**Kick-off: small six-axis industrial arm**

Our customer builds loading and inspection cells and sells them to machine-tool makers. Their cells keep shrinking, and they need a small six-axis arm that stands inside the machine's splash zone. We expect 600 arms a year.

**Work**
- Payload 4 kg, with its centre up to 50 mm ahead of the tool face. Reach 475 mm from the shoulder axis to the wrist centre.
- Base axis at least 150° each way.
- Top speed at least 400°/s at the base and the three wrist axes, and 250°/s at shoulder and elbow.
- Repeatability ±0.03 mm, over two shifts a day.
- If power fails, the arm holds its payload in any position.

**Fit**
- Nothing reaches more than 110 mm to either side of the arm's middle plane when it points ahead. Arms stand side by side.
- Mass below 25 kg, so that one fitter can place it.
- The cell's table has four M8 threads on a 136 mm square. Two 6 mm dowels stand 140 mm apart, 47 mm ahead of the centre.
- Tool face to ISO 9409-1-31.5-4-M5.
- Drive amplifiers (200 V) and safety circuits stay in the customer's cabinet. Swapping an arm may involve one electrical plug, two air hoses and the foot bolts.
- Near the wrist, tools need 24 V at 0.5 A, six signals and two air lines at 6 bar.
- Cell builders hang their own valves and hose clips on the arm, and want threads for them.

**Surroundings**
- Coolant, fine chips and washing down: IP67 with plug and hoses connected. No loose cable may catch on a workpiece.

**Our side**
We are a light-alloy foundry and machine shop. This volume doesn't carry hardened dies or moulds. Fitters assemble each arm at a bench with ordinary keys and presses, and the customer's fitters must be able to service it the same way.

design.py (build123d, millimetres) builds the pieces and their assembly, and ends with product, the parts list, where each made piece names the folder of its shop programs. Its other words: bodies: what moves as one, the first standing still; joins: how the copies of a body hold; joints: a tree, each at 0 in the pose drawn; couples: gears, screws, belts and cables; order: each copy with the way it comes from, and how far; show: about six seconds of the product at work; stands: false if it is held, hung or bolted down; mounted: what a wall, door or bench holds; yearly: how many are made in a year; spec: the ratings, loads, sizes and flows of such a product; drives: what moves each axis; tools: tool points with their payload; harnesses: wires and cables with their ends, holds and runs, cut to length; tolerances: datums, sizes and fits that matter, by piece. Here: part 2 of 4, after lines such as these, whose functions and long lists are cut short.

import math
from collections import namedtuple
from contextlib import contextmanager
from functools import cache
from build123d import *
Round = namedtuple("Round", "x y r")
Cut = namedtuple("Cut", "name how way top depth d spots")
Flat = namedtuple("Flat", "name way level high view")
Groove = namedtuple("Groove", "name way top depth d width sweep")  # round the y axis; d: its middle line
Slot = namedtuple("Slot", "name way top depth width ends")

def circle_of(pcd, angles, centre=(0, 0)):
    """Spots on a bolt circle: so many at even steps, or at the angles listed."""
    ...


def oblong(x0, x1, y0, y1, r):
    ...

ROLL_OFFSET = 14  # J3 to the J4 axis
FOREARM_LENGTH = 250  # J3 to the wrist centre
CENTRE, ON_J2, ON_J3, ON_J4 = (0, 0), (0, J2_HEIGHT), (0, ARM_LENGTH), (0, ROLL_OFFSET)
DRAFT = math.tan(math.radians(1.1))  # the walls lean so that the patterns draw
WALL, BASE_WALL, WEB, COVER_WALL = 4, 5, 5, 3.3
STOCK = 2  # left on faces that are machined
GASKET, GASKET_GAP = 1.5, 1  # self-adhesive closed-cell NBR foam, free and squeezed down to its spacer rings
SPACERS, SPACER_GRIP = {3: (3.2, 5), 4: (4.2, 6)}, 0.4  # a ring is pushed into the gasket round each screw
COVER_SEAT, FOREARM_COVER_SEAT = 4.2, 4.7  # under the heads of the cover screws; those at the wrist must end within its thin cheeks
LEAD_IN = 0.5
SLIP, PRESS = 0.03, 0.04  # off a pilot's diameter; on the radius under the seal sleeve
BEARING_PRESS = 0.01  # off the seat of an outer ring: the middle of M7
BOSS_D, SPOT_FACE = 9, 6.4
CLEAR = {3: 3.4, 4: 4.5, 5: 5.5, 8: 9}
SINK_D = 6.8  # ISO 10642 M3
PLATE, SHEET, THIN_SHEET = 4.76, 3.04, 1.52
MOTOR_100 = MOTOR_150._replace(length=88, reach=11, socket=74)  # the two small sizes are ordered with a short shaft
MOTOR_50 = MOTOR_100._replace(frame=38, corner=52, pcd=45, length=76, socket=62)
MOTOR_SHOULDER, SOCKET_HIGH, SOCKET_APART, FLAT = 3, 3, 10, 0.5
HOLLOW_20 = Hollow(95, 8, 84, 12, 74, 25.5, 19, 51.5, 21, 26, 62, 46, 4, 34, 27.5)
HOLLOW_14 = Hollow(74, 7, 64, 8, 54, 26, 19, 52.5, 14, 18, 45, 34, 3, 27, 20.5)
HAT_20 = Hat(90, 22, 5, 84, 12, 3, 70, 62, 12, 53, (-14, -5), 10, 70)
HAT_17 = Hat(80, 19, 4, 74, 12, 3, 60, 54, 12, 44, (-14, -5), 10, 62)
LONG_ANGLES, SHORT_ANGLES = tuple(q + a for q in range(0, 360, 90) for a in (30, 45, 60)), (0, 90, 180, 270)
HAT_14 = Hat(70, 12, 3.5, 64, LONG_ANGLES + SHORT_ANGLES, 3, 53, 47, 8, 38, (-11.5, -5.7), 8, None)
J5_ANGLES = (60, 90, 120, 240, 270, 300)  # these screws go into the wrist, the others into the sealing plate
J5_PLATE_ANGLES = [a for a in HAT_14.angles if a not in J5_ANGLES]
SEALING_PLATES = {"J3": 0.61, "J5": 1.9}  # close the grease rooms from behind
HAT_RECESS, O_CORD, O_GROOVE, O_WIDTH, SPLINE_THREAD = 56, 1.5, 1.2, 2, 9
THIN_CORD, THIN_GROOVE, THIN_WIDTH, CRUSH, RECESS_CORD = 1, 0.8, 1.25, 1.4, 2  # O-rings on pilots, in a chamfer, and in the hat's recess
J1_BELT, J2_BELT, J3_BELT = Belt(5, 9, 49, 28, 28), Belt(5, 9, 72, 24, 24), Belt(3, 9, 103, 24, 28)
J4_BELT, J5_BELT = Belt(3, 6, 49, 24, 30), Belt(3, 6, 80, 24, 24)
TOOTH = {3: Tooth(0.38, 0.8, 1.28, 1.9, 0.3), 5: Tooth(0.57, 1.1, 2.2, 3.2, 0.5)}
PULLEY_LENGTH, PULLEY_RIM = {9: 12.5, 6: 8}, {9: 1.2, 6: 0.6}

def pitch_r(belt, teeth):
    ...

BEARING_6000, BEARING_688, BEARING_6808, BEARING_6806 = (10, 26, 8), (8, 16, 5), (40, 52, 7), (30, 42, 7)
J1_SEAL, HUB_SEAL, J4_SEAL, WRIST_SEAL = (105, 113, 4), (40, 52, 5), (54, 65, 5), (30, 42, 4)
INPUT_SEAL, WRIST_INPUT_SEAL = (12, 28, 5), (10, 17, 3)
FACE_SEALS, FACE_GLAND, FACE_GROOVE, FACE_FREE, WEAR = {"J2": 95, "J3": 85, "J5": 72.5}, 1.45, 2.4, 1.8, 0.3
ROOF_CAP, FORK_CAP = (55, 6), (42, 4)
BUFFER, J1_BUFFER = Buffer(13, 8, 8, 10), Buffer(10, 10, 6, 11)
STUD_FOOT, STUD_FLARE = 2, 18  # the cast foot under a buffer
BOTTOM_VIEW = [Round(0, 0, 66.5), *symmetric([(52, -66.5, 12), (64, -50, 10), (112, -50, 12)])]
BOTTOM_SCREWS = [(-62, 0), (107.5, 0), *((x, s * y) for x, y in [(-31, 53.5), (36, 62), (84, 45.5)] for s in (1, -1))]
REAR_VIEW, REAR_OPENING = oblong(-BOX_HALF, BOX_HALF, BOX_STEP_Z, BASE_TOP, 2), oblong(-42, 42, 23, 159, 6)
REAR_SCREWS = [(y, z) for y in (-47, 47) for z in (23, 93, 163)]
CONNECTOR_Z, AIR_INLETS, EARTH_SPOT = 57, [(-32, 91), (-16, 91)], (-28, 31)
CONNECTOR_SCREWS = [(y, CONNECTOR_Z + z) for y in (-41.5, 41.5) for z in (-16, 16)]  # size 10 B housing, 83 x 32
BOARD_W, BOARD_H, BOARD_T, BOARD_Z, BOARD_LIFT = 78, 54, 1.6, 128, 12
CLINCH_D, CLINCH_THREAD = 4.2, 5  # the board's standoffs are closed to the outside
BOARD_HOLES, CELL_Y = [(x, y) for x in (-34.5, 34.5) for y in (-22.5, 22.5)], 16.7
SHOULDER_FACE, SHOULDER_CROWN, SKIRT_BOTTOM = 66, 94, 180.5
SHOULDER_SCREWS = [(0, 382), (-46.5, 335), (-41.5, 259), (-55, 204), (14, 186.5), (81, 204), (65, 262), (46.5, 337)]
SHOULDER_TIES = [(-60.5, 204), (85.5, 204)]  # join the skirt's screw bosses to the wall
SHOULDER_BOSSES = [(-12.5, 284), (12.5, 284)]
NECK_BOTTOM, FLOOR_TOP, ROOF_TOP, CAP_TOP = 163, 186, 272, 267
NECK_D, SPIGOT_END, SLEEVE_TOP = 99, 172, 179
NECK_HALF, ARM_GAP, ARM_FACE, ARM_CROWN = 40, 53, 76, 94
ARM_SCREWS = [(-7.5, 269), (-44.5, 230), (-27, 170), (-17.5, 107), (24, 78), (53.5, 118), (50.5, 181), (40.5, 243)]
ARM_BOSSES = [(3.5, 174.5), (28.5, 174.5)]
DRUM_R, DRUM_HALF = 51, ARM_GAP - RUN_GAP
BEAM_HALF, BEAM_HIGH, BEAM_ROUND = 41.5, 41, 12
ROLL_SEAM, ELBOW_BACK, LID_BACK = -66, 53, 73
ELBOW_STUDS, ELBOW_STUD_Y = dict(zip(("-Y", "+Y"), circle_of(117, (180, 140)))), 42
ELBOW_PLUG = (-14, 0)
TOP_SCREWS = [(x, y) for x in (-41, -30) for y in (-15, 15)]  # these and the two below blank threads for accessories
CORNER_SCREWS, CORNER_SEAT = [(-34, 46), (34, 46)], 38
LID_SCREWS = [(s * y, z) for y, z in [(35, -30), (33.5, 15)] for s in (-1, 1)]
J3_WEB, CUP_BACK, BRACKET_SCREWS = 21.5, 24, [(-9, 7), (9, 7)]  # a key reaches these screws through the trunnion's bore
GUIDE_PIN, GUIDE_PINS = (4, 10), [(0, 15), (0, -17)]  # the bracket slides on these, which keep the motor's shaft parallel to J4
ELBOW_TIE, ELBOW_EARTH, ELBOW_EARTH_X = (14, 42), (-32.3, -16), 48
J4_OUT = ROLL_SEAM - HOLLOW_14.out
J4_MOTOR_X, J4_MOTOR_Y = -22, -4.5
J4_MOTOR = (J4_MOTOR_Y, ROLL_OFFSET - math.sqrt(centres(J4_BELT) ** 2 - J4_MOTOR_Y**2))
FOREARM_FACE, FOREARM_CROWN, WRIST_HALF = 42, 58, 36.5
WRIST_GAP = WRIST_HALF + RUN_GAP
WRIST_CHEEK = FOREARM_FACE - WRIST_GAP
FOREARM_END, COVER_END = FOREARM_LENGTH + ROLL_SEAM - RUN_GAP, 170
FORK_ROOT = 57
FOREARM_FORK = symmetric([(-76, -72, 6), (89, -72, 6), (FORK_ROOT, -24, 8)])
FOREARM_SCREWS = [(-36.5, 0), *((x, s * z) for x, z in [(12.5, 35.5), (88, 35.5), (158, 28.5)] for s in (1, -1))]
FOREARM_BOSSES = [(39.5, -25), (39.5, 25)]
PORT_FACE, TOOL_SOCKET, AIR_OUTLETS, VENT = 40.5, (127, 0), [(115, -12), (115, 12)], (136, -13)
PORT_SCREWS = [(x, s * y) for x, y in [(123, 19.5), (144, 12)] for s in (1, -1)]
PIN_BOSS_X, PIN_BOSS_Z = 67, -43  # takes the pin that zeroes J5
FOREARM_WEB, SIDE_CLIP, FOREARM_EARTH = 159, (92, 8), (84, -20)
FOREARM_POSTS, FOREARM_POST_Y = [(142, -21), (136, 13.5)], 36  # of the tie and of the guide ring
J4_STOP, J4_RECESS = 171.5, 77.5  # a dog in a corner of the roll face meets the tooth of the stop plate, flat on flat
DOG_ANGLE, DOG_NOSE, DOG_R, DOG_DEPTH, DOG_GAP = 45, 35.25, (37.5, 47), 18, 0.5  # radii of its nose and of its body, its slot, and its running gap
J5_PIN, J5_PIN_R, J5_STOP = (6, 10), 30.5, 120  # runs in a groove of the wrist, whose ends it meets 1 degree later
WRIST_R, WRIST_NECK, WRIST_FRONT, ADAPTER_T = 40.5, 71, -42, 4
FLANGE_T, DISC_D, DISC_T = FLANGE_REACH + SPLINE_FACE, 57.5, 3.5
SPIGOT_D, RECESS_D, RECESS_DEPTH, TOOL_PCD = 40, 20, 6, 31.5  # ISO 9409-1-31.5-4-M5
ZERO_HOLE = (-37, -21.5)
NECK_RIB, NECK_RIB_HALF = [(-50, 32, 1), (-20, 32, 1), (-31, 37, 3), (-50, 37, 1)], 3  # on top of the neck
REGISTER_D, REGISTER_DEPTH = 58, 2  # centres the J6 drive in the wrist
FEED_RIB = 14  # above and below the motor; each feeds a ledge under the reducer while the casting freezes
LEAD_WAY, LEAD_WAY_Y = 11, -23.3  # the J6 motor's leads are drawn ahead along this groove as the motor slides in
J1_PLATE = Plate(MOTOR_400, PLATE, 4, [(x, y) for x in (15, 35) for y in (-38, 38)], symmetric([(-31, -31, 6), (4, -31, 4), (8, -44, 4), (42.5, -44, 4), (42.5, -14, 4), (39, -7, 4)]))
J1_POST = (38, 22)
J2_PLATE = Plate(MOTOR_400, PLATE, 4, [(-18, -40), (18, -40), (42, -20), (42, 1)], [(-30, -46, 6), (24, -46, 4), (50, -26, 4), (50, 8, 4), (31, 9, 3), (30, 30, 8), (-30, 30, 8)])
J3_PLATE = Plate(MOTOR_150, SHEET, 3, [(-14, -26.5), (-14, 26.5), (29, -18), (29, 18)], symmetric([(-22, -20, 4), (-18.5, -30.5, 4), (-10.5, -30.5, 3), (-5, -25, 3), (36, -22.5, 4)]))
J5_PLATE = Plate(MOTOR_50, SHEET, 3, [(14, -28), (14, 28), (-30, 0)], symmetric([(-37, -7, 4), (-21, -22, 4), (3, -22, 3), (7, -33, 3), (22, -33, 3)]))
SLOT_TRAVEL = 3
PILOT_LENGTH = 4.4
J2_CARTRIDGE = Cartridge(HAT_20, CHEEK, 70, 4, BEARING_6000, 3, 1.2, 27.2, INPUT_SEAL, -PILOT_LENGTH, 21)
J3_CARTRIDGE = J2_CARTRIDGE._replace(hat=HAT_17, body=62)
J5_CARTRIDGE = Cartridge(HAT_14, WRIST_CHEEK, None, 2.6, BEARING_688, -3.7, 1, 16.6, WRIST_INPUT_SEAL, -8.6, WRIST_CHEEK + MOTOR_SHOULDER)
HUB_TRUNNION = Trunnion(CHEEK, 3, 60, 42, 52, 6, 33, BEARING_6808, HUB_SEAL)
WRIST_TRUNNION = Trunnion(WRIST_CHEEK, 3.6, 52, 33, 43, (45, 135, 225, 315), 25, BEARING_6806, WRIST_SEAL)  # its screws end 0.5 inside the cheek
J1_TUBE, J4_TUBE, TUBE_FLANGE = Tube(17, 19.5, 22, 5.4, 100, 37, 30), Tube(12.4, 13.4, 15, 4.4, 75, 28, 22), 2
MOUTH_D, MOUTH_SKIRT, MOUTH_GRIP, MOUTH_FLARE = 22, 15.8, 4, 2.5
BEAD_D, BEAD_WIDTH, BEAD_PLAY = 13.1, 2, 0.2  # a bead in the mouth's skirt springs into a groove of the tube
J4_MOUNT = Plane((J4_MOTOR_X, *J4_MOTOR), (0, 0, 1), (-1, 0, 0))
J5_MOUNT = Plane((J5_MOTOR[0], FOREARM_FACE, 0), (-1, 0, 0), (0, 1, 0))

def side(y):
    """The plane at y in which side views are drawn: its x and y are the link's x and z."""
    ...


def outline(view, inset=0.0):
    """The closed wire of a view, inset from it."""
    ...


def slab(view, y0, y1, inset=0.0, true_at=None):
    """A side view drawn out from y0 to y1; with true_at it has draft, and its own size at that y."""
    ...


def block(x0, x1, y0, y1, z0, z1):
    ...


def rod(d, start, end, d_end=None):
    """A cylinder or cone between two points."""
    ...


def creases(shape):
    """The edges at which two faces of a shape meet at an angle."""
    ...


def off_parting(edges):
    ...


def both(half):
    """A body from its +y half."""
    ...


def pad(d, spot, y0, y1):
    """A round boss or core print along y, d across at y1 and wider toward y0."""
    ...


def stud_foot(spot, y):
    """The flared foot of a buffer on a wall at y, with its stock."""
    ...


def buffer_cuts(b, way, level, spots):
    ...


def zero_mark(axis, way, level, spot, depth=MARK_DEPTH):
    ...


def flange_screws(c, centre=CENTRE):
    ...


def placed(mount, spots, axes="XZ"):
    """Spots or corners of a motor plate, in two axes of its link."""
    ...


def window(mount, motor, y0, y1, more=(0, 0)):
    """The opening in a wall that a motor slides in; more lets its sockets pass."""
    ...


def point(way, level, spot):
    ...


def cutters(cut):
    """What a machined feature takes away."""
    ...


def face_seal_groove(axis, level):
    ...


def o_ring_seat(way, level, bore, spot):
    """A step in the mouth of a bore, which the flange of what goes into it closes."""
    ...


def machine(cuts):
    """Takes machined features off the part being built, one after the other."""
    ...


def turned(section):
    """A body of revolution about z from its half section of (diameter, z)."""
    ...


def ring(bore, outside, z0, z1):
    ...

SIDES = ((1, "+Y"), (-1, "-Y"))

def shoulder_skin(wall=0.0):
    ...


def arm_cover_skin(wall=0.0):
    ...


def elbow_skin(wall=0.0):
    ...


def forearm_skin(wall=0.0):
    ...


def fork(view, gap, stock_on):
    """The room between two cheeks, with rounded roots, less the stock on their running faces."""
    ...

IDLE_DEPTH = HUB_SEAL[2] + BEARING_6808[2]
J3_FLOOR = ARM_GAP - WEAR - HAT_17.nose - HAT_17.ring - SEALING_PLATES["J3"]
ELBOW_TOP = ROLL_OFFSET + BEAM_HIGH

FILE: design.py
@cache
def elbow_outside():
    with BuildPart() as half:
        add(elbow_skin())
        add(slab(oblong(ROLL_SEAM - 5, ROLL_SEAM + 16, ROLL_OFFSET - BEAM_HIGH - 3, -20, 1), 0, 8, 0, 8))  # zero mark of J4
        add(slab(oblong(ROLL_SEAM - STOCK, ELBOW_BACK + STOCK, -70, 70, 2), 0, 60, 0, BEAM_HALF), mode=Mode.INTERSECT)
        add(rod(2 * (DRUM_R + DRUM_HALF * DRAFT), (0, 0, 0), (0, DRUM_HALF + STOCK, 0), 2 * (DRUM_R - STOCK * DRAFT)))
        fillet(creases(half.part).sort_by_distance((-DRUM_R, BEAM_HALF, 0))[0], 3)  # runs on round the root of the drum
    with BuildPart() as outside:
        add(both(half.part))
        add([stud_foot(ELBOW_STUDS[way], s * ELBOW_STUD_Y) for s, way in SIDES])
    return outside.part


@cache
def elbow_room():
    with BuildPart() as room:
        add(both(elbow_skin(WALL)) & block(ROLL_SEAM + 9, 90, -60, 60, -60, 60))
        add(rod(2 * (DRUM_R - WALL + 0.5), (0, 6 - DRUM_HALF, 0), (0, CUP_BACK - 1, 0)))
        add(rod(2 * DRUM_R - 4, (0, CUP_BACK, 0), (0, 60, 0)), mode=Mode.SUBTRACT)  # cup of the J3 reducer
        add(pad(46, CENTRE, CUP_BACK + 1, J3_WEB - STOCK), mode=Mode.SUBTRACT)
        add(pad(HUB_SEAL[1] + 10, CENTRE, -DRUM_HALF, IDLE_DEPTH + 2 - DRUM_HALF), mode=Mode.SUBTRACT)
        add([pad(2 * BUFFER.stud, ELBOW_STUDS[way], s * BEAM_HALF, s * 28) for s, way in SIDES], mode=Mode.SUBTRACT)
        add(cutters(Flat("earth boss", "+X", ELBOW_EARTH_X - 13, 13 + STOCK, [Round(-42, ELBOW_EARTH[1], 5), Round(*ELBOW_EARTH, 4.5)])), mode=Mode.SUBTRACT)
        add([rod(BOSS_D, (ELBOW_BACK - 11, *p), (ELBOW_BACK + STOCK, *p)) for p in LID_SCREWS], mode=Mode.SUBTRACT)
        add([rod(14, (CORNER_SEAT - 10, *p), (ELBOW_BACK, *p)) for p in CORNER_SCREWS], mode=Mode.SUBTRACT)
        add(rod(14, (*ELBOW_PLUG, ELBOW_TOP - 9), (*ELBOW_PLUG, ELBOW_TOP)), mode=Mode.SUBTRACT)
        add(rod(HOLLOW_14.body - 2 * STOCK, (-50, *ON_J4), (ROLL_SEAM - 10, *ON_J4)))
        add(pad(HUB_SEAL[1] - 12, CENTRE, -35, -74))
        add(pad(HAT_17.od - 3 * STOCK - 2, CENTRE, J3_FLOOR + STOCK, 74))
    return room.part


ELBOW_CUTS = [
    *(Flat("end of the drum", way, s * DRUM_HALF, 3, oblong(-60, 60, -60, 60, 1)) for s, way in SIDES),
    face_seal_groove("J3", DRUM_HALF),
    Cut("J3 reducer bore", "bore", "+Y", DRUM_HALF, DRUM_HALF - J3_FLOOR, HAT_17.od, [CENTRE]),
    Cut("J3 reducer screws", "tap through", "+Y", J3_FLOOR, J3_FLOOR - CUP_BACK + 1, 3, circle_of(HAT_17.pcd, HAT_17.angles)),
    Cut("shoulder of the idle bearing", "spot", "-Y", -DRUM_HALF, IDLE_DEPTH + 2.5, HUB_SEAL[1] - 2, [CENTRE]),
    Cut("idle bearing and seal", "bore", "-Y", -DRUM_HALF, IDLE_DEPTH, HUB_SEAL[1] - BEARING_PRESS, [CENTRE]),
    Cut("seat of the motor bracket", "spot", "-Y", J3_WEB - STOCK, STOCK, 48, [CENTRE]),
    Cut("bracket screws", "tap through", "+Y", J3_FLOOR, J3_FLOOR - J3_WEB + 2.1, 4, BRACKET_SCREWS),
    Cut("guide pins", "ream", "+Y", J3_FLOOR, J3_FLOOR - J3_WEB + 0.5, GUIDE_PIN[0], GUIDE_PINS),
    *(c for s, way in SIDES for c in buffer_cuts(BUFFER, way, s * (ELBOW_STUD_Y + STUD_FOOT), [ELBOW_STUDS[way]])),
    Flat("roll face", "-X", ROLL_SEAM, 5, oblong(-50, 50, -40, 65, 1)),
    o_ring_seat("-X", ROLL_SEAM, HOLLOW_14.body, ON_J4),
    Cut("J4 reducer bore", "bore", "-X", ROLL_SEAM + O_GROOVE, HOLLOW_14.depth + 1 - O_GROOVE, HOLLOW_14.body, [ON_J4]),
    Cut("J4 reducer screws", "tap flat", "-X", ROLL_SEAM, 6.8, 3, circle_of(HOLLOW_14.pcd, HOLLOW_14.screws, ON_J4)),
    zero_mark("J4", "-X", ROLL_SEAM, (0, ROLL_OFFSET - BEAM_HIGH - 2.4)),
    Flat("joint face of the lid", "+X", ELBOW_BACK, 5, oblong(-50, 50, -60, 60, 1)),
    Cut("lid screws", "tap", "+X", ELBOW_BACK, 6, 3, LID_SCREWS),
    Cut("recesses in the corners", "counterbore", "+X", CORNER_SEAT + 8, 8, 8, CORNER_SCREWS),
    Cut("threads in the corners", "tap flat", "+X", CORNER_SEAT, 6.8, 3, CORNER_SCREWS),
    Cut("seat of the earth lead", "counterbore", "+X", ELBOW_BACK, ELBOW_BACK - ELBOW_EARTH_X, 10, [ELBOW_EARTH]),
    Cut("earth screw", "tap", "+X", ELBOW_EARTH_X, 8.3, 4, [ELBOW_EARTH]),
    zero_mark("J3", "+Z", DRUM_R + 1, (0, DRUM_HALF - 0.7), 2),
    Cut("seat of the lifting eye", "spot", "+Z", ELBOW_TOP + 1, 1.8, 13, [ELBOW_PLUG]),
    Cut("lifting thread", "tap through", "+Z", ELBOW_TOP - 0.8, 8.3, 6, [ELBOW_PLUG]),
    Cut("seats of the blanking screws", "counterbore", "+Z", ELBOW_TOP + 1, 1, SPOT_FACE, TOP_SCREWS),
    Cut("accessory threads", "tap through", "+Z", ELBOW_TOP, WALL, 3, TOP_SCREWS),
]


def make_elbow_housing():
    with BuildPart() as elbow:
        add(elbow_outside())
        add(elbow_room(), mode=Mode.SUBTRACT)
        machine(ELBOW_CUTS)
    return elbow.part


# ---- Forearm
J4_FACE = FOREARM_LENGTH + J4_OUT
J4_SEAL_X = J4_FACE + 2.4
J4_FLOOR, J4_FLANGE = J4_SEAL_X + J4_SEAL[2], FOREARM_LENGTH + ROLL_SEAM - HOLLOW_14.flange


@cache
def forearm_outside():
    with BuildPart() as half:
        add(forearm_skin())
        add(slab(oblong(FOREARM_END - 12, FOREARM_END + 5, -BEAM_HIGH - 3, -35, 1), 0, 8, 0, 8))  # zero mark of J4
        add(slab(oblong(TOOL_SOCKET[0] - 17, TOOL_SOCKET[0] + 17, 38, PORT_FACE + STOCK, 1), 0, 17, 0, 17))  # stock for the tool ports
        add(slab(oblong(-60, FOREARM_END + STOCK, -60, 60, 2), 0, FOREARM_FACE + STOCK, 0, BEAM_HALF), mode=Mode.INTERSECT)
    with BuildPart() as outside:
        add(both(half.part))
        add(rod(10, (PIN_BOSS_X - STOCK, 0, PIN_BOSS_Z), (PIN_BOSS_X + 14, 0, PIN_BOSS_Z + 2), 3))
    return outside.part


@cache
def forearm_fork():
    return fork(FOREARM_FORK, WRIST_GAP, oblong(-55, 44, -55, 55, 1)) - rod(12, (PIN_BOSS_X, 0, PIN_BOSS_Z), (90, 0, PIN_BOSS_Z))


@cache
def forearm_room():
    inside = FOREARM_FACE - WEB
    with BuildPart() as room:
        add(slab(oblong(50, FOREARM_WEB - STOCK, WALL - BEAM_HIGH, BEAM_HIGH - WALL, 6), -inside, inside))
        add(slab(FOREARM_FORK, -50, 50, -WEB), mode=Mode.SUBTRACT)
        for s, _ in SIDES:
            add([pad(BOSS_D, p, s * FOREARM_FACE, s * 32) for p in FOREARM_SCREWS[3:]], mode=Mode.SUBTRACT)
        add([pad(11, p, FOREARM_FACE, FOREARM_POST_Y - STOCK) for p in FOREARM_POSTS], mode=Mode.SUBTRACT)
        add(rod(50, (*TOOL_SOCKET, PORT_FACE - 6), (*TOOL_SOCKET, PORT_FACE)), mode=Mode.SUBTRACT)
        add(window(J5_MOUNT, MOTOR_50, 30, 62, (SOCKET_HIGH, 0)))
        add(slab(oblong(104, 151, -29, 29, 8), -62, -30, 0, 62))
        add(rod(FORK_CAP[0] - 3 * STOCK, (50, 0, 0), (70, 0, 0)))  # a driver 250 long reaches the J4 screws through the fork
        add(rod(HOLLOW_14.od - 2 * STOCK, (J4_FLOOR + STOCK, 0, 0), (FOREARM_END + 10, 0, 0)))
        add(rod(HOLLOW_14.out_d - 2 * STOCK, (J4_FACE + STOCK, 0, 0), (FOREARM_END, 0, 0), J4_SEAL[1]))
    return room.part


FOREARM_CUTS = [
    *(c for s, way in SIDES for c in (
        Flat("joint face", way, s * FOREARM_FACE, 3, oblong(-50, 190, -50, 50, 1)),
        Cut("cover screws in the cheek", "tap through", way, s * FOREARM_FACE, WRIST_CHEEK + 2.1, 3, FOREARM_SCREWS[:3]),
        Cut("cover screws", "tap", way, s * FOREARM_FACE, 6, 3, FOREARM_SCREWS[3:]))),
    Cut("cartridge bore", "bore", "+Y", FOREARM_FACE, WRIST_CHEEK + 2.5, HAT_14.pilot, [CENTRE]),
    Cut("trunnion bore, in line", "line bore", "+Y", STOCK - WRIST_GAP, WRIST_CHEEK + 4.5, WRIST_TRUNNION.pilot, [CENTRE]),
    Cut("spline screws", "drill", "+Y", FOREARM_FACE, WRIST_CHEEK + 2.1, CLEAR[3], circle_of(HAT_14.spline_pcd, HAT_14.spline_screws)),
    Cut("motor plate screws", "tap through", "+Y", FOREARM_FACE, WEB + 0.1, 3, placed(J5_MOUNT, J5_PLATE.slots)),
    Cut("posts", "tap through", "+Y", FOREARM_FACE, FOREARM_FACE - FOREARM_POST_Y + 2.1, 4, FOREARM_POSTS),
    Cut("post seats", "counterbore", "-Y", FOREARM_POST_Y - STOCK, STOCK, 14, FOREARM_POSTS),
    o_ring_seat("-Y", -FOREARM_FACE, WRIST_TRUNNION.pilot, CENTRE),
    Cut("trunnion screws", "tap through", "-Y", -FOREARM_FACE, WRIST_CHEEK + 2.1, 3, circle_of(WRIST_TRUNNION.pcd, WRIST_TRUNNION.screws)),
    Cut("clip and earth screws", "tap through", "-Y", -FOREARM_FACE, WEB + 0.1, 4, [SIDE_CLIP, FOREARM_EARTH]),
    Cut("J5 stop pin", "ream", "-Y", -FOREARM_FACE, WRIST_CHEEK + 2.5, J5_PIN[0], [(J5_PIN_R, 0)]),
    Flat("roll face", "+X", FOREARM_END, 5, oblong(-50, 50, -50, 50, 1)),
    Cut("room for the reducer's flange", "spot", "+X", FOREARM_END, FOREARM_END - J4_FLOOR, J4_RECESS, [CENTRE]),
    Cut("seal seat", "bore", "+X", J4_FLOOR, J4_SEAL[2], J4_SEAL[1], [CENTRE]),
    Cut("register of the J4 output", "bore", "+X", J4_SEAL_X, J4_SEAL_X - J4_FACE, HOLLOW_14.out_d, [CENTRE]),
    Cut("room for the input shaft", "spot", "+X", J4_FACE, 1.6, J4_TUBE.pcd + 6, [CENTRE]),
    Cut("seat of the cable tube", "bore", "+X", J4_FACE - 1.6, 7, J4_TUBE.seat, [CENTRE]),
    Cut("cable tube screws", "tap through", "+X", J4_FACE - 1.6, 6.5, 3, circle_of(J4_TUBE.pcd, 3)),
    Cut("J4 output screws", "drill", "+X", J4_FACE, 8.1, CLEAR[3], circle_of(HOLLOW_14.out_pcd, 8)),
    Slot("seat of the J4 stop dog", "+X", FOREARM_END, DOG_DEPTH, PLATE + 0.1, [circle_of(2 * r, [DOG_ANGLE])[0] for r in DOG_R]),
    zero_mark("J4", "+X", FOREARM_END, (0, -BEAM_HIGH - 2.4)),
    Flat("running faces of the fork", "-X", 45, 88, oblong(-WRIST_GAP, WRIST_GAP, -70, 70, 1)),
    Cut("access hole", "spot", "-X", FORK_ROOT, WEB + 0.5, FORK_CAP[0] - 1.5, [CENTRE]),
    Cut("seat of the fork cap", "bore", "-X", FORK_ROOT, FORK_CAP[1], FORK_CAP[0], [CENTRE]),
    Cut("seat of the J4 output screws", "counterbore", "-X", FOREARM_WEB - STOCK, STOCK, 40, [CENTRE]),
    Cut("zeroing hole", "counterbore", "-X", PIN_BOSS_X, 5, 4, [(0, PIN_BOSS_Z)]),
    Cut("face of the tool ports", "spot", "+Z", PORT_FACE + 3, 3, 49, [TOOL_SOCKET]),
    Cut("tool socket", "tap through", "+Z", PORT_FACE, 6.1, 12, [TOOL_SOCKET]),
    Cut("air outlets", "tap through", "+Z", PORT_FACE, 6.1, 10, AIR_OUTLETS),
    Cut("vent", "tap through", "+Z", PORT_FACE, 6.1, 5, [VENT]),
    Cut("accessory threads", "tap through", "+Z", PORT_FACE, 6.1, 3, PORT_SCREWS),
]


def make_forearm():
    with BuildPart() as forearm:
        add(forearm_outside())
        add(forearm_fork(), mode=Mode.SUBTRACT)
        add(forearm_room(), mode=Mode.SUBTRACT)
        machine(FOREARM_CUTS)
    return forearm.part


# ---- Wrist body
J5_BACK = WRIST_GAP - WEAR - HAT_14.nose - HAT_14.ring
J5_FLOOR = J5_BACK - SEALING_PLATES["J5"]
WRIST_IDLE_DEPTH = WRIST_SEAL[2] + BEARING_6806[2]


@cache
def wrist_outside():
    with BuildPart() as half:
        add(rod(WRIST_NECK, (-50, 0, 0), (0, 0, 0)))
        add(slab(NECK_RIB, 0, NECK_RIB_HALF, 0, NECK_RIB_HALF))
        add(slab(oblong(WRIST_FRONT - STOCK, 50, -50, 50, 2), 0, 50, 0, WRIST_HALF), mode=Mode.INTERSECT)
        add(rod(2 * (WRIST_R + WRIST_HALF * DRAFT), (0, 0, 0), (0, WRIST_HALF + STOCK, 0), 2 * (WRIST_R - STOCK * DRAFT)))
        tail = slab(oblong(0, 40, -26, 26, 7), 0, 27, 0, 27)  # round the motor's end
        add(tail.fillet(5, off_parting(creases(tail))))
    with BuildPart() as outside:
        add(both(half.part))
        add(pad(8, ZERO_HOLE, -20, -33))
    return outside.part


@cache
def wrist_room():
    with BuildPart() as room:
        add(block(-54, 35.5, -24, 20.5, -21.5, 21.5))
        add(rod(MOTOR_50.corner + 3, (-60, 0, 0), (40, 0, 0)), mode=Mode.INTERSECT)
        fillet(room.faces().sort_by(Axis.X)[-1].edges(), 2)
        add(pad(HAT_14.od - 3 * STOCK - 2, CENTRE, J5_BACK + STOCK, 56))
        add(pad(HAT_14.od - 3 * STOCK - 2, CENTRE, 10, 30) & block(-40, 40, 0, 40, -21.5, 21.5))
        for s in (1, -1):  # the hub is hollow above and below the motor, on both sides of the ribs
            add(rod(2 * (WRIST_R - WALL), (0, -23, 0), (0, 7, 0)) & block(s * FEED_RIB / 2, s * 27, -30, 30, -50, 50))
        add(pad(WRIST_SEAL[1] - 11, CENTRE, -20, -56))
    return room.part

WRIST_CUTS = [
    *(Flat("end of the hub", way, s * WRIST_HALF, 3, oblong(-50, 50, -50, 50, 1)) for s, way in SIDES),
    face_seal_groove("J5", WRIST_HALF),
    Cut("J5 reducer bore", "bore", "+Y", WRIST_HALF, WRIST_HALF - J5_FLOOR, HAT_14.od, [CENTRE]),
    Cut("J5 reducer screws", "tap", "+Y", J5_FLOOR, 7, 3, circle_of(HAT_14.pcd, J5_ANGLES)),
    Cut("room for the plate screws' tips", "counterbore", "+Y", J5_FLOOR, 0.8, CLEAR[3], circle_of(HAT_14.pcd, range(45, 360, 90))),
    Cut("shoulder of the idle bearing", "spot", "-Y", -WRIST_HALF, WRIST_IDLE_DEPTH + 2.5, WRIST_SEAL[1] - 3, [CENTRE]),
    Cut("idle bearing and seal", "bore", "-Y", -WRIST_HALF, WRIST_IDLE_DEPTH, WRIST_SEAL[1] - BEARING_PRESS, [CENTRE]),
    Groove("way of the J5 stop pin", "-Y", -WRIST_HALF, 5, 2 * J5_PIN_R, J5_PIN[0] + 1, 2 * J5_STOP),
    Cut("zeroing hole", "counterbore", "-Y", -33, 3, 4, [ZERO_HOLE]),
    Flat("seat of the output unit", "-X", WRIST_FRONT, 5, oblong(-45, 45, -45, 45, 1)),
    Cut("register of the output unit", "bore", "-X", WRIST_FRONT, REGISTER_DEPTH + 0.4, REGISTER_D, [CENTRE]),
    Cut("way of the J6 leads", "spot", "-X", WRIST_FRONT, 26, LEAD_WAY, [(LEAD_WAY_Y, 0)]),
    Cut("room for the short screws' tips", "counterbore", "-X", WRIST_FRONT, 1.5, CLEAR[3], circle_of(HAT_14.pcd, SHORT_ANGLES)),
    Cut("output unit screws", "tap", "-X", WRIST_FRONT, 7, 3, circle_of(HAT_14.pcd, LONG_ANGLES)),
]


def make_wrist_body():
    with BuildPart() as wrist:
        add(wrist_outside())
        add(wrist_room(), mode=Mode.SUBTRACT)
        machine(WRIST_CUTS)
    return wrist.part


# ======== Covers, drawn on the +y side (the lid on +x), and their gaskets
Cover = namedtuple("Cover", "skin way face crown screws recess bosses ties wall seat", defaults=[[], COVER_WALL, COVER_SEAT])


@cache
def forearm_cover_skin(wall=0.0):
    return forearm_skin(wall) & block(-60, COVER_END - 3 * wall, 0, 70, -60, 60)


@cache
def lid_skin(wall=0.0):
    return both(elbow_skin(wall)) & block(40, 80, -60, 60, -60, 29 - wall)


SHOULDER_COVER = Cover(shoulder_skin, "+Y", SHOULDER_FACE + GASKET_GAP, SHOULDER_CROWN, SHOULDER_SCREWS, 10, SHOULDER_BOSSES, SHOULDER_TIES, WALL)
ARM_COVER = Cover(arm_cover_skin, "+Y", ARM_FACE + GASKET_GAP, ARM_CROWN, ARM_SCREWS, 9, ARM_BOSSES)
FOREARM_COVER = Cover(forearm_cover_skin, "+Y", FOREARM_FACE + GASKET_GAP, FOREARM_CROWN, FOREARM_SCREWS, 8, FOREARM_BOSSES, seat=FOREARM_COVER_SEAT)
ELBOW_LID = Cover(lid_skin, "+X", ELBOW_BACK + GASKET_GAP, LID_BACK, LID_SCREWS, 8, [])
BOSS_RISE, COVER_STOCK = 2, 1.6


def beyond(way, level):
    return cutters(Flat("", way, level, 100, oblong(-300, 300, -300, 500, 1)))[0]


def cover_plane(cover, lift=0.0):
    return side(cover.face + lift) if cover.way == "+Y" else Plane.YZ.offset(cover.face + lift)


def cover_notches(cover):
    """The screws so near the rim that their recesses open to it, each with a point outside."""
    plane = cover_plane(cover)
    rim = (cover.skin() & Face.make_rect(1000, 1000, plane)).faces()[0].outer_wire()
    ways = {p: plane.to_local_coords(rim.closest_points(plane.from_local_coords(p))[0]) - Vector(p) for p in cover.screws}
    return {p: Vector(p) + way * 2 for p, way in ways.items() if way.length < cover.recess / 2 + 2.5}


def cover_pillars(cover):
    return [rod(cover.recess + 2 * cover.wall, point(cover.way, cover.face - 5, p), point(cover.way, cover.crown, p), cover.recess + 2 * cover.wall + 2) for p in cover.screws + cover.ties]


def cover_outside(cover):
    with BuildPart() as outside:
        add(cover.skin() & beyond(cover.way, cover.face - COVER_STOCK))
        for p, out in cover_notches(cover).items():
            notch = [Round(*p, cover.recess / 2), Round(out.X, out.Y, cover.recess / 2)]
            add(Solid.make_loft([cover_plane(cover, cover.seat + 0.6 + h) * outline(notch, -h * DRAFT) for h in (0, 30)], ruled=True), mode=Mode.SUBTRACT)
        for p in cover.bosses:
            add(rod(BOSS_D + 2, point(cover.way, cover.crown - 4, p), point(cover.way, cover.crown + BOSS_RISE, p), BOSS_D - 0.5))
    return outside.part


def cover_room(cover):
    with BuildPart() as room:
        add(cover.skin(cover.wall) & beyond(cover.way, cover.face - 2))
        add(cover_pillars(cover), mode=Mode.SUBTRACT)
        for p in cover.bosses:
            add(pad(BOSS_D, p, cover.crown, cover.crown - 9), mode=Mode.SUBTRACT)
    return room.part


def cover_cuts(cover):
    seat, back, notches = cover.face + cover.seat, "-" + cover.way[1], list(cover_notches(cover))
    cuts = [Cut("screw recesses", "counterbore", cover.way, cover.crown, cover.crown - seat, cover.recess, [p for p in cover.screws if p not in notches]),
            Cut("spot faces", "counterbore", cover.way, seat + 1, 1, SPOT_FACE, notches),
            Cut("screw holes", "drill", back, cover.face, cover.seat + 0.1, CLEAR[3], cover.screws),
            Cut("accessory threads", "tap", cover.way, cover.crown + BOSS_RISE, 6, 4, cover.bosses)]
    return [Flat("joint face", back, cover.face, STOCK, oblong(-300, 300, -300, 500, 1)), *(c for c in cuts if c.spots)]


def cover_of(cover, near=False):
    with BuildPart() as shell:
        add(cover_outside(cover))
        add(cover_room(cover), mode=Mode.SUBTRACT)
        machine(cover_cuts(cover))
        if near:
            mirror(about=Plane.XZ, mode=Mode.REPLACE)
    return shell.part


def make_shoulder_belt_cover():
    return cover_of(SHOULDER_COVER)


def make_shoulder_cable_cover():
    return cover_of(SHOULDER_COVER, near=True)


def make_arm_belt_cover():
    return cover_of(ARM_COVER)


def make_arm_cable_cover():
    return cover_of(ARM_COVER, near=True)


def make_forearm_cover():
    return cover_of(FOREARM_COVER)


def make_elbow_lid():
    return cover_of(ELBOW_LID)


def gasket_of(cover):
    """The cover's joint face, laid flat."""
    plane = cover_plane(cover)
    sheet = Face.make_rect(1000, 1000, plane)
    with BuildPart() as gasket:
        with BuildSketch():
            add([plane.to_local_coords(f) for f in (cover.skin() & sheet).faces()])
            add([plane.to_local_coords(f) for f in (cover_room(cover) & sheet).faces()], mode=Mode.SUBTRACT)
            with Locations(*cover.screws):
                Circle((SPACERS[3][1] - SPACER_GRIP) / 2, mode=Mode.SUBTRACT)
        extrude(amount=GASKET, dir=(0, 0, 1))
    return gasket.part


def make_shoulder_gasket():
    return gasket_of(SHOULDER_COVER)


def make_arm_gasket():
    return gasket_of(ARM_COVER)


def make_forearm_gasket():
    return gasket_of(FOREARM_COVER)


def make_lid_gasket():
    return gasket_of(ELBOW_LID)


# ======== Turned pieces: a half section of (diameter, z), then what is drilled and milled
def turned_piece(section, cuts=()):
    with BuildPart() as piece:
        add(turned(section))
        machine(cuts)
    return piece.part


def screw_holes(top, depth, spots, sunk):
    return [Cut("screw holes", "drill", "+Z", top, depth + 0.1, CLEAR[3], spots), *([Cut("countersinks", "sink", "+Z", top, 1.8, SINK_D, spots)] if sunk else [])]


def bearing_top(c):
    return c.first + 2 * c.bearing[2]


def housing_section(c):
    """The input housing centres the reducer's spline in the cheek, and holds two bearings and the shaft seal."""
    seat, pilot, top, end = c.bearing[1] - BEARING_PRESS, c.hat.pilot - SLIP, c.cheek + c.flange, bearing_top(c) + 1.2
    (_, seal_d, seal_w), lip_d, hub_d = c.seal, c.bearing[1] - 2.5, c.bearing[1] + 6
    if c.body:
        body, flange_d = c.body - SLIP, c.body + 12
        nose, outside = [], [(pilot, 0), (body - 2 * CRUSH, 0), (body, CRUSH), (body, c.cheek), (flange_d, c.cheek), (flange_d, top), (hub_d, top), (hub_d, end)]
    else:
        flange_d = c.hat.spline_pcd + 9
        nose, outside = [(seal_d + 4, c.nose), (seal_d + 4, -PILOT_LENGTH)], [(pilot, c.cheek), (flange_d, c.cheek), (flange_d, end)]
    return [(seal_d + 0.6, c.nose), *nose, (pilot - 1, -PILOT_LENGTH), (pilot, 0.8 - PILOT_LENGTH), *outside, (lip_d, end), (lip_d, bearing_top(c)),
            (seat, bearing_top(c)), (seat, c.nose + seal_w), (seal_d, c.nose + seal_w), (seal_d, c.nose + 0.3)]


def clip_groove(c):
    """Diameter and both sides of the retaining ring's groove."""
    return c.groove, c.first - c.clip - 0.1, c.first


def housing_cuts(c):
    top, spline = c.cheek + c.flange, circle_of(c.hat.spline_pcd, c.hat.spline_screws)
    return screw_holes(top, top, spline, False) + screw_holes(top, c.flange, flange_screws(c), False) if c.body else screw_holes(top, c.flange, spline, True)


def input_housing(c):
    with BuildPart() as housing:
        add(turned(housing_section(c)))
        add(ring(c.bearing[0], *clip_groove(c)), mode=Mode.SUBTRACT)
        machine(housing_cuts(c))
    return housing.part


def make_j2_input_housing():
    return input_housing(J2_CARTRIDGE)


def make_j3_input_housing():
    return input_housing(J3_CARTRIDGE)


def make_j5_input_housing():
    return input_housing(J5_CARTRIDGE)


def shaft_ends(c):
    """Where an input shaft starts and ends, and the thread in its inner end."""
    small = c is J5_CARTRIDGE
    return c.hat.wave[0] - WEAR + 0.4, c.pulley + PULLEY_LENGTH[6 if small else 9], 3 if small else 4


def shaft_section(c):
    (start, end, _), d = shaft_ends(c), c.hat.shaft
    return [(0, start), (d - 1, start), (d, start + LEAD_IN), (d, bearing_top(c)), (d + 2.5, bearing_top(c)), (d + 2.5, c.pulley), (d, c.pulley), (d, end - LEAD_IN), (d - 1, end), (0, end)]


def shaft_cuts(c):
    (start, end, thread), level = shaft_ends(c), c.hat.shaft / 2 - FLAT
    return [Cut("clamping screw", "tap", "-Z", start, 9, thread, [CENTRE]),
            Flat("flat of the wave generator", "+X", level, 1, oblong(-9, 9, start - 6, c.first - 0.5, 1)),
            Flat("flat of the pulley", "+X", level, 1, oblong(-9, 9, c.pulley + 1, end + 6, 1))]


def make_input_shaft():
    return turned_piece(shaft_section(J2_CARTRIDGE), shaft_cuts(J2_CARTRIDGE))


def make_j5_input_shaft():
    return turned_piece(shaft_section(J5_CARTRIDGE), shaft_cuts(J5_CARTRIDGE))


def trunnion_section(t):
    """The hollow pin of a fork's idle side, which the harness passes through."""
    journal, end, top = t.bearing[0] - SLIP, -1 - t.bearing[2] - t.seal[2], t.cheek + t.flange
    return [(t.bore + 2, end), (journal - 1, end), (journal, end + 1), (journal, 0.3), (t.pilot - 1, 0.3), (t.pilot - SLIP, 0.8), (t.pilot - SLIP, t.cheek),
            (t.flange_d, t.cheek), (t.flange_d, top), (t.bore + 5, top), (t.bore, top - 2.5), (t.bore, end + 1)]


def trunnion_cuts(t):
    return [*screw_holes(t.cheek + t.flange, t.flange, circle_of(t.pcd, t.screws), t is WRIST_TRUNNION),
            Cut("jacking threads", "tap through", "+Z", t.cheek + t.flange, t.flange + 0.1, 3, circle_of(t.pcd, (90, 270)))]


def make_trunnion():
    return turned_piece(trunnion_section(HUB_TRUNNION), trunnion_cuts(HUB_TRUNNION))


def make_wrist_trunnion():
    return turned_piece(trunnion_section(WRIST_TRUNNION), trunnion_cuts(WRIST_TRUNNION))


def tube_section(t):
    """A liner that keeps the harness off a reducer's fast shaft."""
    return [(t.bore + 0.3 * (t.d - t.bore), -t.length), (t.d, -t.length), (t.d, -t.grip), (t.seat - 0.6, -t.grip), (t.seat - 0.1, 0.8 - t.grip), (t.seat - 0.1, 0), (t.flange_d, 0),
            (t.flange_d, TUBE_FLANGE), (t.bore + 4, TUBE_FLANGE), (t.bore, 0), (t.bore, 1 - t.length)]


def tube_cuts(t):
    return screw_holes(TUBE_FLANGE, TUBE_FLANGE, circle_of(t.pcd, 3), False)


SLEEVE_SECTION = [(NECK_D, NECK_BOTTOM), (J1_SEAL[0] - 1.2, NECK_BOTTOM), (J1_SEAL[0], NECK_BOTTOM + 1.6), (J1_SEAL[0], SLEEVE_TOP), (NECK_D + 1, SLEEVE_TOP), (NECK_D, SLEEVE_TOP - 1)]


def make_j1_cable_tube():
    return turned_piece(tube_section(J1_TUBE), tube_cuts(J1_TUBE))


MOUTH_END = BEAD_PLAY - MOUTH_GRIP - BEAD_WIDTH
MOUTH_SECTION = [(J4_TUBE.d + 0.2, MOUTH_END), (MOUTH_SKIRT, MOUTH_END), (MOUTH_SKIRT, -1), (MOUTH_D, -1), (MOUTH_D, MOUTH_FLARE), (MOUTH_D - 2, MOUTH_FLARE),
                 (J4_TUBE.bore + 1, 1.5), (J4_TUBE.bore, 0.5), (J4_TUBE.bore, 0), (BEAD_D, 0), (BEAD_D, MOUTH_END + 0.8)]
MOUTH_SEAT = (J4_TUBE.d - 2 * PRESS, -MOUTH_GRIP - BEAD_PLAY, 0)  # diameter and both sides, behind the bead
BEAD_GROOVE = (BEAD_D, MOUTH_GRIP - J4_TUBE.length, MOUTH_GRIP + BEAD_WIDTH - J4_TUBE.length)


def make_j4_cable_tube():
    with BuildPart() as tube:
        add(turned(tube_section(J4_TUBE)))
        add(ring(BEAD_D, J4_TUBE.seat, *BEAD_GROOVE[1:]), mode=Mode.SUBTRACT)
        machine(tube_cuts(J4_TUBE))
    return tube.part


def make_j4_tube_mouth():
    """A bell mouth on the free end of the thin J4 tube."""
    with BuildPart() as mouth:
        add(turned(MOUTH_SECTION))
        add(ring(J4_TUBE.bore, *MOUTH_SEAT), mode=Mode.SUBTRACT)
    return mouth.part


def make_seal_sleeve():
    """The bright ring between base and shoulder, on which the J1 seal runs."""
    return turned_piece(SLEEVE_SECTION)


def tip_d(belt, teeth):
    return round(2 * (pitch_r(belt, teeth) - TOOTH[belt.pitch].under), 2)


def tooth_gap(belt, teeth):
    """Half of the gap on +x: the centres of the root's and the tip's arc, where they meet, and where the tip's arc ends."""
    tooth, r = TOOTH[belt.pitch], tip_d(belt, teeth) / 2
    root, apart = Vector(r - tooth.depth + tooth.width / 2, 0), tooth.width / 2 + tooth.tip
    x = ((r - tooth.tip) ** 2 - apart**2 + root.X**2) / (2 * root.X)
    tip = Vector(x, math.sqrt((r - tooth.tip) ** 2 - x**2))
    return root, tip, root + (tip - root) * (tooth.width / 2 / apart), tip + Vector(tooth.tip, 0)


def grooves(belt, teeth, start=0.0):
    root, tip, flank, land = tooth_gap(belt, teeth)
    outside = land + Vector(1, 0.5)
    with BuildSketch() as gap:
        with BuildLine():
            RadiusArc(flank, land, -TOOTH[belt.pitch].tip)
            Polyline(land, outside, (outside.X, 0))
            mirror(about=Plane.XZ)
            ThreePointArc(flank, (root.X - TOOTH[belt.pitch].width / 2, 0), (flank.X, -flank.Y))
        make_face()
    with BuildSketch() as gaps:
        add([gap.face().rotate(Axis.Z, start + 360 * k / teeth) for k in range(teeth)])
    return gaps.sketch


# Pulleys on the hollow reducers' input ends, which lie at z = 0
HollowPulley = namedtuple("HollowPulley", "unit belt teeth_from end web section")
J1_TIP, J4_TIP = tip_d(J1_BELT, J1_BELT.driven), tip_d(J4_BELT, J4_BELT.driven)
J1_PULLEY = HollowPulley(HOLLOW_20, J1_BELT, -3.3, 7, 3.6, [(35, -5.5), (46.5, -5.5), (46.5, -3.3), (J1_TIP, -3.3), (J1_TIP, 7), (34, 7), (34, 3.6), (21, 3.6), (21, 0), (34, 0), (34, -5)])
J4_PULLEY = HollowPulley(HOLLOW_14, J4_BELT, 1, 8, 8, [(28, -4), (31, -4), (31, 1), (J4_TIP, 1), (J4_TIP, 8), (14.5, 8), (14.5, 0), (27, 0), (27, -3.5)])


def hollow_pulley_cuts(p):
    return screw_holes(p.web, p.web, circle_of(p.unit.in_pcd, 6), False)


def hollow_pulley(p):
    with BuildPart() as pulley:
        add(turned(p.section))
        with BuildSketch(Plane.XY.offset(p.teeth_from)):
            add(grooves(p.belt, p.belt.driven, 180 / p.belt.driven))
        extrude(amount=p.end - p.teeth_from, mode=Mode.SUBTRACT)
        machine(hollow_pulley_cuts(p))
    return pulley.part


def make_j1_input_pulley():
    return hollow_pulley(J1_PULLEY)


def make_j4_input_pulley():
    return hollow_pulley(J4_PULLEY)


J6_MARK = 15  # from the tool pin, between the screws
J6_SEAL_TOP = MOTOR_SHOULDER + WRIST_INPUT_SEAL[2]  # a lip seal on the wave generator's hub keeps the grease from the motor
ADAPTER_SECTION = [(MOTOR_50.pilot + 1, 0), (MOTOR_50.corner + 1, 0), (MOTOR_50.corner + 1, -REGISTER_DEPTH), (REGISTER_D - 0.6, -REGISTER_DEPTH), (REGISTER_D - SLIP, 0.3 - REGISTER_DEPTH),
                   (REGISTER_D - SLIP, 0), (HAT_14.od, 0), (HAT_14.od, ADAPTER_T), (HAT_RECESS - SLIP, ADAPTER_T), (HAT_RECESS - SLIP, ADAPTER_T + 0.9), (HAT_RECESS - 0.6, ADAPTER_T + 1.2),
                   (WRIST_INPUT_SEAL[1] + 10, ADAPTER_T + 1.2), (WRIST_INPUT_SEAL[1] + 6, J6_SEAL_TOP + 1), (WRIST_INPUT_SEAL[0] + 3, J6_SEAL_TOP + 1), (WRIST_INPUT_SEAL[0] + 3, J6_SEAL_TOP),
                   (WRIST_INPUT_SEAL[1], J6_SEAL_TOP), (WRIST_INPUT_SEAL[1], MOTOR_SHOULDER), (WRIST_INPUT_SEAL[1] + 0.6, MOTOR_SHOULDER - 0.3), (MOTOR_50.pilot, MOTOR_SHOULDER - 0.3), (MOTOR_50.pilot, LEAD_IN)]
ADAPTER_CUTS = [Cut("long screws", "drill", "-Z", 0, ADAPTER_T + 0.1, CLEAR[3], circle_of(HAT_14.pcd, LONG_ANGLES)),
                Cut("short screws", "tap through", "-Z", 0, ADAPTER_T + 0.1, 3, circle_of(HAT_14.pcd, SHORT_ANGLES)),
                Cut("motor screws", "tap through", "-Z", 0, ADAPTER_T + 1.3, MOTOR_50.screw, circle_of(MOTOR_50.pcd, MOTOR_50.angles)),
                zero_mark("J6", "-Z", 0, *circle_of(HAT_14.od + 0.6, [J6_MARK + 90]), 1.5)]
FLANGE_SECTION = [(0, -2.8), (HAT_14.pilot - 1, -2.8), (HAT_14.pilot - SLIP, -2.3), (HAT_14.pilot - SLIP, 0), (DISC_D, 0), (DISC_D, DISC_T - 0.3), (DISC_D - 0.6, DISC_T), (SPIGOT_D, DISC_T),
                  (SPIGOT_D, FLANGE_T - LEAD_IN), (SPIGOT_D - 1, FLANGE_T), (RECESS_D + 1, FLANGE_T), (RECESS_D, FLANGE_T - LEAD_IN), (RECESS_D, FLANGE_T - RECESS_DEPTH), (0, FLANGE_T - RECESS_DEPTH)]
FLANGE_CUTS = [Cut("tool screws", "tap flat", "+Z", FLANGE_T, 8, 5, circle_of(TOOL_PCD, (45, 135, 225, 315))),
               Cut("tool pin", "ream", "+Z", FLANGE_T, 7, 5, circle_of(TOOL_PCD, [0])),
               zero_mark("J6", "+Z", DISC_T, *circle_of(DISC_D, [J6_MARK]), 1.5),
               *screw_holes(DISC_T, DISC_T, circle_of(HAT_14.spline_pcd, HAT_14.spline_screws), True)]


def make_j6_motor_adapter():
    return turned_piece(ADAPTER_SECTION, ADAPTER_CUTS)


def make_tool_flange():
    return turned_piece(FLANGE_SECTION, FLANGE_CUTS)


# ======== Sheet pieces
def plate_blank(plate):
    with BuildSketch() as blank:
        add(Face(outline(plate.view)))
        Circle(plate.motor.pilot / 2 + 0.15, mode=Mode.SUBTRACT)
        with Locations(*plate.slots):
            SlotCenterToCenter(SLOT_TRAVEL, CLEAR[plate.screw], mode=Mode.SUBTRACT)
    return blank.sketch


def plate_cuts(plate):
    t, motor = plate.thickness, plate.motor
    return [Cut("motor screws", "tap through", "+Z", t, t + 0.1, motor.screw, circle_of(motor.pcd, motor.angles)),
            *([Cut("cable post", "tap through", "+Z", t, t + 0.1, 4, [J1_POST])] if plate is J1_PLATE else [])]


def sheet_piece(blank, thickness, cuts=()):
    with BuildPart() as piece:
        extrude(blank, amount=thickness, dir=(0, 0, 1))
        machine(cuts)
    return piece.part


def motor_plate(plate):
    return sheet_piece(plate_blank(plate), plate.thickness, plate_cuts(plate))


def make_j1_motor_plate():
    return motor_plate(J1_PLATE)


def make_j2_motor_plate():
    return motor_plate(J2_PLATE)


def make_j3_motor_plate():
    return motor_plate(J3_PLATE)


def make_j5_motor_plate():
    return motor_plate(J5_PLATE)


# The J4 motor's angle bracket, in the elbow's frame: its face in (y, z), its slotted leg in (x, z)
BEND_R, BEND_Z = 2.66, (-26, 2)
BEND_X, BEND_Y = J4_MOTOR_X + BEND_R, J3_WEB - SHEET - BEND_R
BRACKET_FACE = [(BEND_Y, BEND_Z[1]), (9, BEND_Z[1]), (7, -0.5), (-9, -0.5), (-15, 7), (-15, 20), (-12, 25.5), (-21, 25.5), (-25.5, 21), (-25.5, -36), (-22.5, -39), (15.5, -39), (15.5, -30), (12, -28), (12, BEND_Z[0]), (BEND_Y, BEND_Z[0])]
BRACKET_LEG = [(BEND_X, BEND_Z[0]), (7, BEND_Z[0]), (15, -17), (15, 13.5), (6, 22), (-6, 22), (-15, 13.5), (-15, BEND_Z[1]), (BEND_X, BEND_Z[1])]
BRACKET_CUTS = [Cut("motor screws", "tap through", "-X", J4_MOTOR_X - SHEET, SHEET + 0.1, MOTOR_100.screw, placed(J4_MOUNT, circle_of(MOTOR_100.pcd, MOTOR_100.angles), "YZ"))]
GUIDE_SLOTS = [Slot("guide slot", "+Y", J3_WEB, SHEET + 0.3, GUIDE_PIN[0] + SLIP, [(x, z - SLOT_TRAVEL / 2), (x, z + SLOT_TRAVEL / 2)]) for x, z in GUIDE_PINS]


def bracket_flanges():
    with BuildSketch() as face:
        Polygon(*BRACKET_FACE, align=None)
        with Locations(J4_MOTOR):
            Circle(MOTOR_100.pilot / 2 + 0.15, mode=Mode.SUBTRACT)
    with BuildSketch() as leg:
        Polygon(*BRACKET_LEG, align=None)
        with Locations(*BRACKET_SCREWS):
            SlotCenterToCenter(SLOT_TRAVEL, CLEAR[4], rotation=90, mode=Mode.SUBTRACT)
    return face.sketch, leg.sketch


def make_j4_motor_bracket():
    """Its horn keeps the harness off the reducer's pulley."""
    face, leg = bracket_flanges()
    with BuildPart() as bracket:
        extrude(Plane.YZ.offset(J4_MOTOR_X) * face, amount=SHEET, dir=(-1, 0, 0))
        with BuildSketch(Plane((BEND_X, BEND_Y, BEND_Z[0]))):
            Circle(BEND_R + SHEET)
            Circle(BEND_R, mode=Mode.SUBTRACT)
            Rectangle(9, 9, align=(Align.MAX, Align.MIN), mode=Mode.INTERSECT)
        extrude(amount=BEND_Z[1] - BEND_Z[0])
        extrude(side(J3_WEB) * leg, amount=SHEET, dir=(0, -1, 0))
        machine(BRACKET_CUTS + GUIDE_SLOTS)
    return bracket.part


TIE_VIEW = [(-14, 3, 3), (14, 3, 3), *((ELBOW_TIE[0] + x, ELBOW_TIE[1] + 8, 3) for x in (7, -7)), (0, 22, 10), (-14, 12, 3)]


def make_elbow_tie_plate():
    """Lies on the J4 bracket; the harness is tied to the bar between its two slots."""
    with BuildSketch() as blank:
        add(Face(outline(TIE_VIEW)))
        with Locations(*BRACKET_SCREWS):
            Circle(CLEAR[4] / 2, mode=Mode.SUBTRACT)
        with Locations(ELBOW_TIE), GridLocations(0, 8, 1, 2):
            SlotOverall(7, 2.5, mode=Mode.SUBTRACT)
    return sheet_piece(blank.sketch, THIN_SHEET)


# The J4 stop: tooth and nose overlap 3 x 2.9, and bear 6 kN, ten times what the drive can press them with
STOP_PLATE_T, STOP_SEAT, STOP_SCREWS = 3.42, 1, circle_of(HOLLOW_14.pcd, HOLLOW_14.screws)
STOP_PLATE_CUTS = [Cut("screw seats", "counterbore", "+Z", STOP_PLATE_T, STOP_PLATE_T - STOP_SEAT, 6, STOP_SCREWS),
                   Cut("screw holes", "drill", "+Z", STOP_PLATE_T, STOP_PLATE_T + 0.1, 3.2, STOP_SCREWS)]


def stop_blank():
    with BuildSketch() as blank:
        Circle(J4_RECESS / 2 - DOG_GAP)
        Polygon(CENTRE, *circle_of(2 * J4_RECESS, (J4_STOP - 180, 180 - J4_STOP)), align=None, mode=Mode.INTERSECT)
        with Locations(Rot(0, 0, J4_STOP), Rot(0, 0, -J4_STOP)):  # each flank lies along the dog's side
            Rectangle(2 * J4_RECESS, PLATE, mode=Mode.SUBTRACT)
        Circle(DOG_NOSE - DOG_GAP)
        fillet([v for v in blank.vertices() if abs(v.Y) > 1 and Vector(v).length < DOG_NOSE], 0.4)
        Circle(HOLLOW_14.body / 2 + 0.2, mode=Mode.SUBTRACT)
    return blank.sketch


def make_j4_stop_plate():
    """A ring under all eight screws of the J4 reducer, with a tooth for the forearm's dog."""
    return sheet_piece(stop_blank(), STOP_PLATE_T, STOP_PLATE_CUTS)


def dog_blank():
    """x is the radius from J4, y the height above the floor of its slot."""
    (heel, back), floor = DOG_R, FOREARM_END - DOG_DEPTH
    chin, brow, top = J4_FLOOR + DOG_GAP - floor, J4_FLANGE - DOG_GAP - floor, DOG_DEPTH - DOG_GAP
    with BuildSketch() as blank:
        Polygon((heel, 0), (back, 0), (back, top), (heel, top), (heel, brow), (DOG_NOSE, brow), (DOG_NOSE, chin), (heel, chin), align=None)
        chamfer(blank.vertices().group_by(Axis.Y)[0], LEAD_IN)
    return blank.sketch


def make_j4_stop_dog():
    return sheet_piece(dog_blank(), PLATE)


def disc_blank(d, spots=(), bore=0):
    with BuildSketch() as blank:
        Circle(d / 2)
        if bore:
            Circle(bore / 2, mode=Mode.SUBTRACT)
        if spots:
            with Locations(*spots):
                Circle(CLEAR[3] / 2, mode=Mode.SUBTRACT)
    return blank.sketch


def sealing_blank(u, angles=()):
    return disc_blank(u.od - 0.3, circle_of(u.pcd, angles))


J5_SEALING_CUTS = [Cut(name, how, "+Z", SEALING_PLATES["J5"], SEALING_PLATES["J5"] + 0.1, d, circle_of(HAT_14.pcd, angles))
                   for name, how, d, angles in [("short screws", "tap through", 3, J5_PLATE_ANGLES), ("long screws", "drill", CLEAR[3], J5_ANGLES)]]


def make_j3_sealing_plate():
    """Keeps the J3 reducer's grease from the threads in the elbow's web."""
    return sheet_piece(sealing_blank(HAT_17, HAT_17.angles), SEALING_PLATES["J3"])


def make_j5_sealing_plate():
    """The lid of the J5 reducer's grease room, drawn onto its O-ring by all sixteen screws."""
    return sheet_piece(sealing_blank(HAT_14), SEALING_PLATES["J5"], J5_SEALING_CUTS)


def wear_washer(axis, u):
    """The face seal's track; it also shields the seal while the hub slides into its fork."""
    return sheet_piece(disc_blank(FACE_SEALS[axis] + 2 * FACE_GROOVE + 1.2, circle_of(u.spline_pcd, u.spline_screws), u.pilot + 0.3), WEAR)


def make_j2_wear_washer():
    return wear_washer("J2", HAT_20)


def make_j3_wear_washer():
    return wear_washer("J3", HAT_17)


def make_j5_wear_washer():
    return wear_washer("J5", HAT_14)


def bottom_blank(gasket=False):
    with BuildSketch() as blank:
        add(Face(outline(BOTTOM_VIEW, 0.5)))
        if gasket:
            add(Face(outline(BOTTOM_VIEW, 9)), mode=Mode.SUBTRACT)
        with Locations(*BOTTOM_SCREWS):
            Circle((SPACERS[3][1] - SPACER_GRIP if gasket else CLEAR[3]) / 2, mode=Mode.SUBTRACT)
    return blank.sketch


def make_bottom_plate():
    return sheet_piece(bottom_blank(), THIN_SHEET)


def make_bottom_gasket():
    return sheet_piece(bottom_blank(True), GASKET)


BOARD_SPOTS = [(y, BOARD_Z + z) for y, z in BOARD_HOLES]
REAR_CUTS = [Cut("connector and earth screws", "tap through", "+Z", PLATE, PLATE + 0.1, 4, [*CONNECTOR_SCREWS, EARTH_SPOT]),
             Cut("air inlets", "tap through", "+Z", PLATE, PLATE + 0.1, 10, AIR_INLETS),
             Cut("plate screws", "drill", "+Z", PLATE, PLATE + 0.1, CLEAR[4], REAR_SCREWS),
             Cut("clinch standoffs", "drill", "+Z", PLATE, PLATE + 0.1, CLINCH_D, BOARD_SPOTS)]
INSERT_ROOM = (66, 35)


def rear_blank(gasket=False):
    with BuildSketch() as blank:
        add(Face(outline(REAR_VIEW)))
        if gasket:
            add(Face(outline(REAR_OPENING)), mode=Mode.SUBTRACT)
            with Locations(*REAR_SCREWS):
                Circle((SPACERS[4][1] - SPACER_GRIP) / 2, mode=Mode.SUBTRACT)
        else:
            with Locations((0, CONNECTOR_Z)):
                RectangleRounded(*INSERT_ROOM, 2, mode=Mode.SUBTRACT)
    return blank.sketch


def make_rear_plate():
    return sheet_piece(rear_blank(), PLATE, REAR_CUTS)


def make_rear_gasket():
    return sheet_piece(rear_blank(True), GASKET)


def make_encoder_board():
    with BuildPart() as board:
        with BuildSketch():
            Rectangle(BOARD_W, BOARD_H)
            with Locations(*BOARD_HOLES):
                Circle(1.6, mode=Mode.SUBTRACT)
            with Locations((-23.25, CELL_Y + 6), (23.25, CELL_Y - 6)):  # rivets of the cell's holder
                Circle(1.32, mode=Mode.SUBTRACT)
        extrude(amount=BOARD_T)
    return board.part


# ======== Bought pieces
UP, DOWN = (Align.CENTER, Align.CENTER, Align.MIN), (Align.CENTER, Align.CENTER, Align.MAX)
HEADS = {"ISO4762": {3: (5.5, 3, 2.5), 4: (7, 4, 3), 5: (8.5, 5, 4)}, "ISO7380": {3: (5.7, 1.65, 2), 4: (7.6, 2.2, 2.5), 6: (10.5, 3.3, 4)},
         "ISO10642": {3: (6.72, 0, 2)}, "ISO4026": {3: (3, 0, 1.5), 4: (4, 0, 2)}}  # across, high, key

def screw(standard, d, length):
    across, high, key = HEADS[standard][d]
    head = {"ISO4762": [(d, 0), (across, 0), (across, 0.9 * high), (across - 0.2 * high, high)],
            "ISO7380": [(d, 0), (across, 0), (across, 0.15 * high), (0.88 * across, 0.5 * high), (0.68 * across, 0.82 * high), (0.46 * across, high)],
            "ISO10642": [(d, (d - across) / 2), (across, 0)], "ISO4026": [(d, 0)]}[standard]
    with BuildPart() as piece:
        add(turned([(0, -length), (0.78 * d, -length), (d, 0.12 * d - length), *head, (0, high)]))
        with BuildSketch(Plane.XY.offset(high)):
            RegularPolygon(key / 2, 6, major_radius=False)
        extrude(amount=-0.42 * d, mode=Mode.SUBTRACT)
    return piece.part


def dowel(size, length):
    d = size - 0.02
    return turned([(0, 0), (0.8 * d, 0), (d, 0.1 * d), (d, length - 0.1 * d), (0.8 * d, length), (0, length)])


def buffer(b):
    with BuildPart() as stop:
        add(turned([(0, -b.length), (b.stud, -b.length), (b.stud, 0), (b.d, 0), (b.d, b.high - 0.6), (b.d - 1.2, b.high), (0, b.high)]))
        with BuildSketch(Plane.XY.offset(b.high)):
            RegularPolygon(2, 6, major_radius=False)
        extrude(amount=-3.5, mode=Mode.SUBTRACT)
    return stop.part
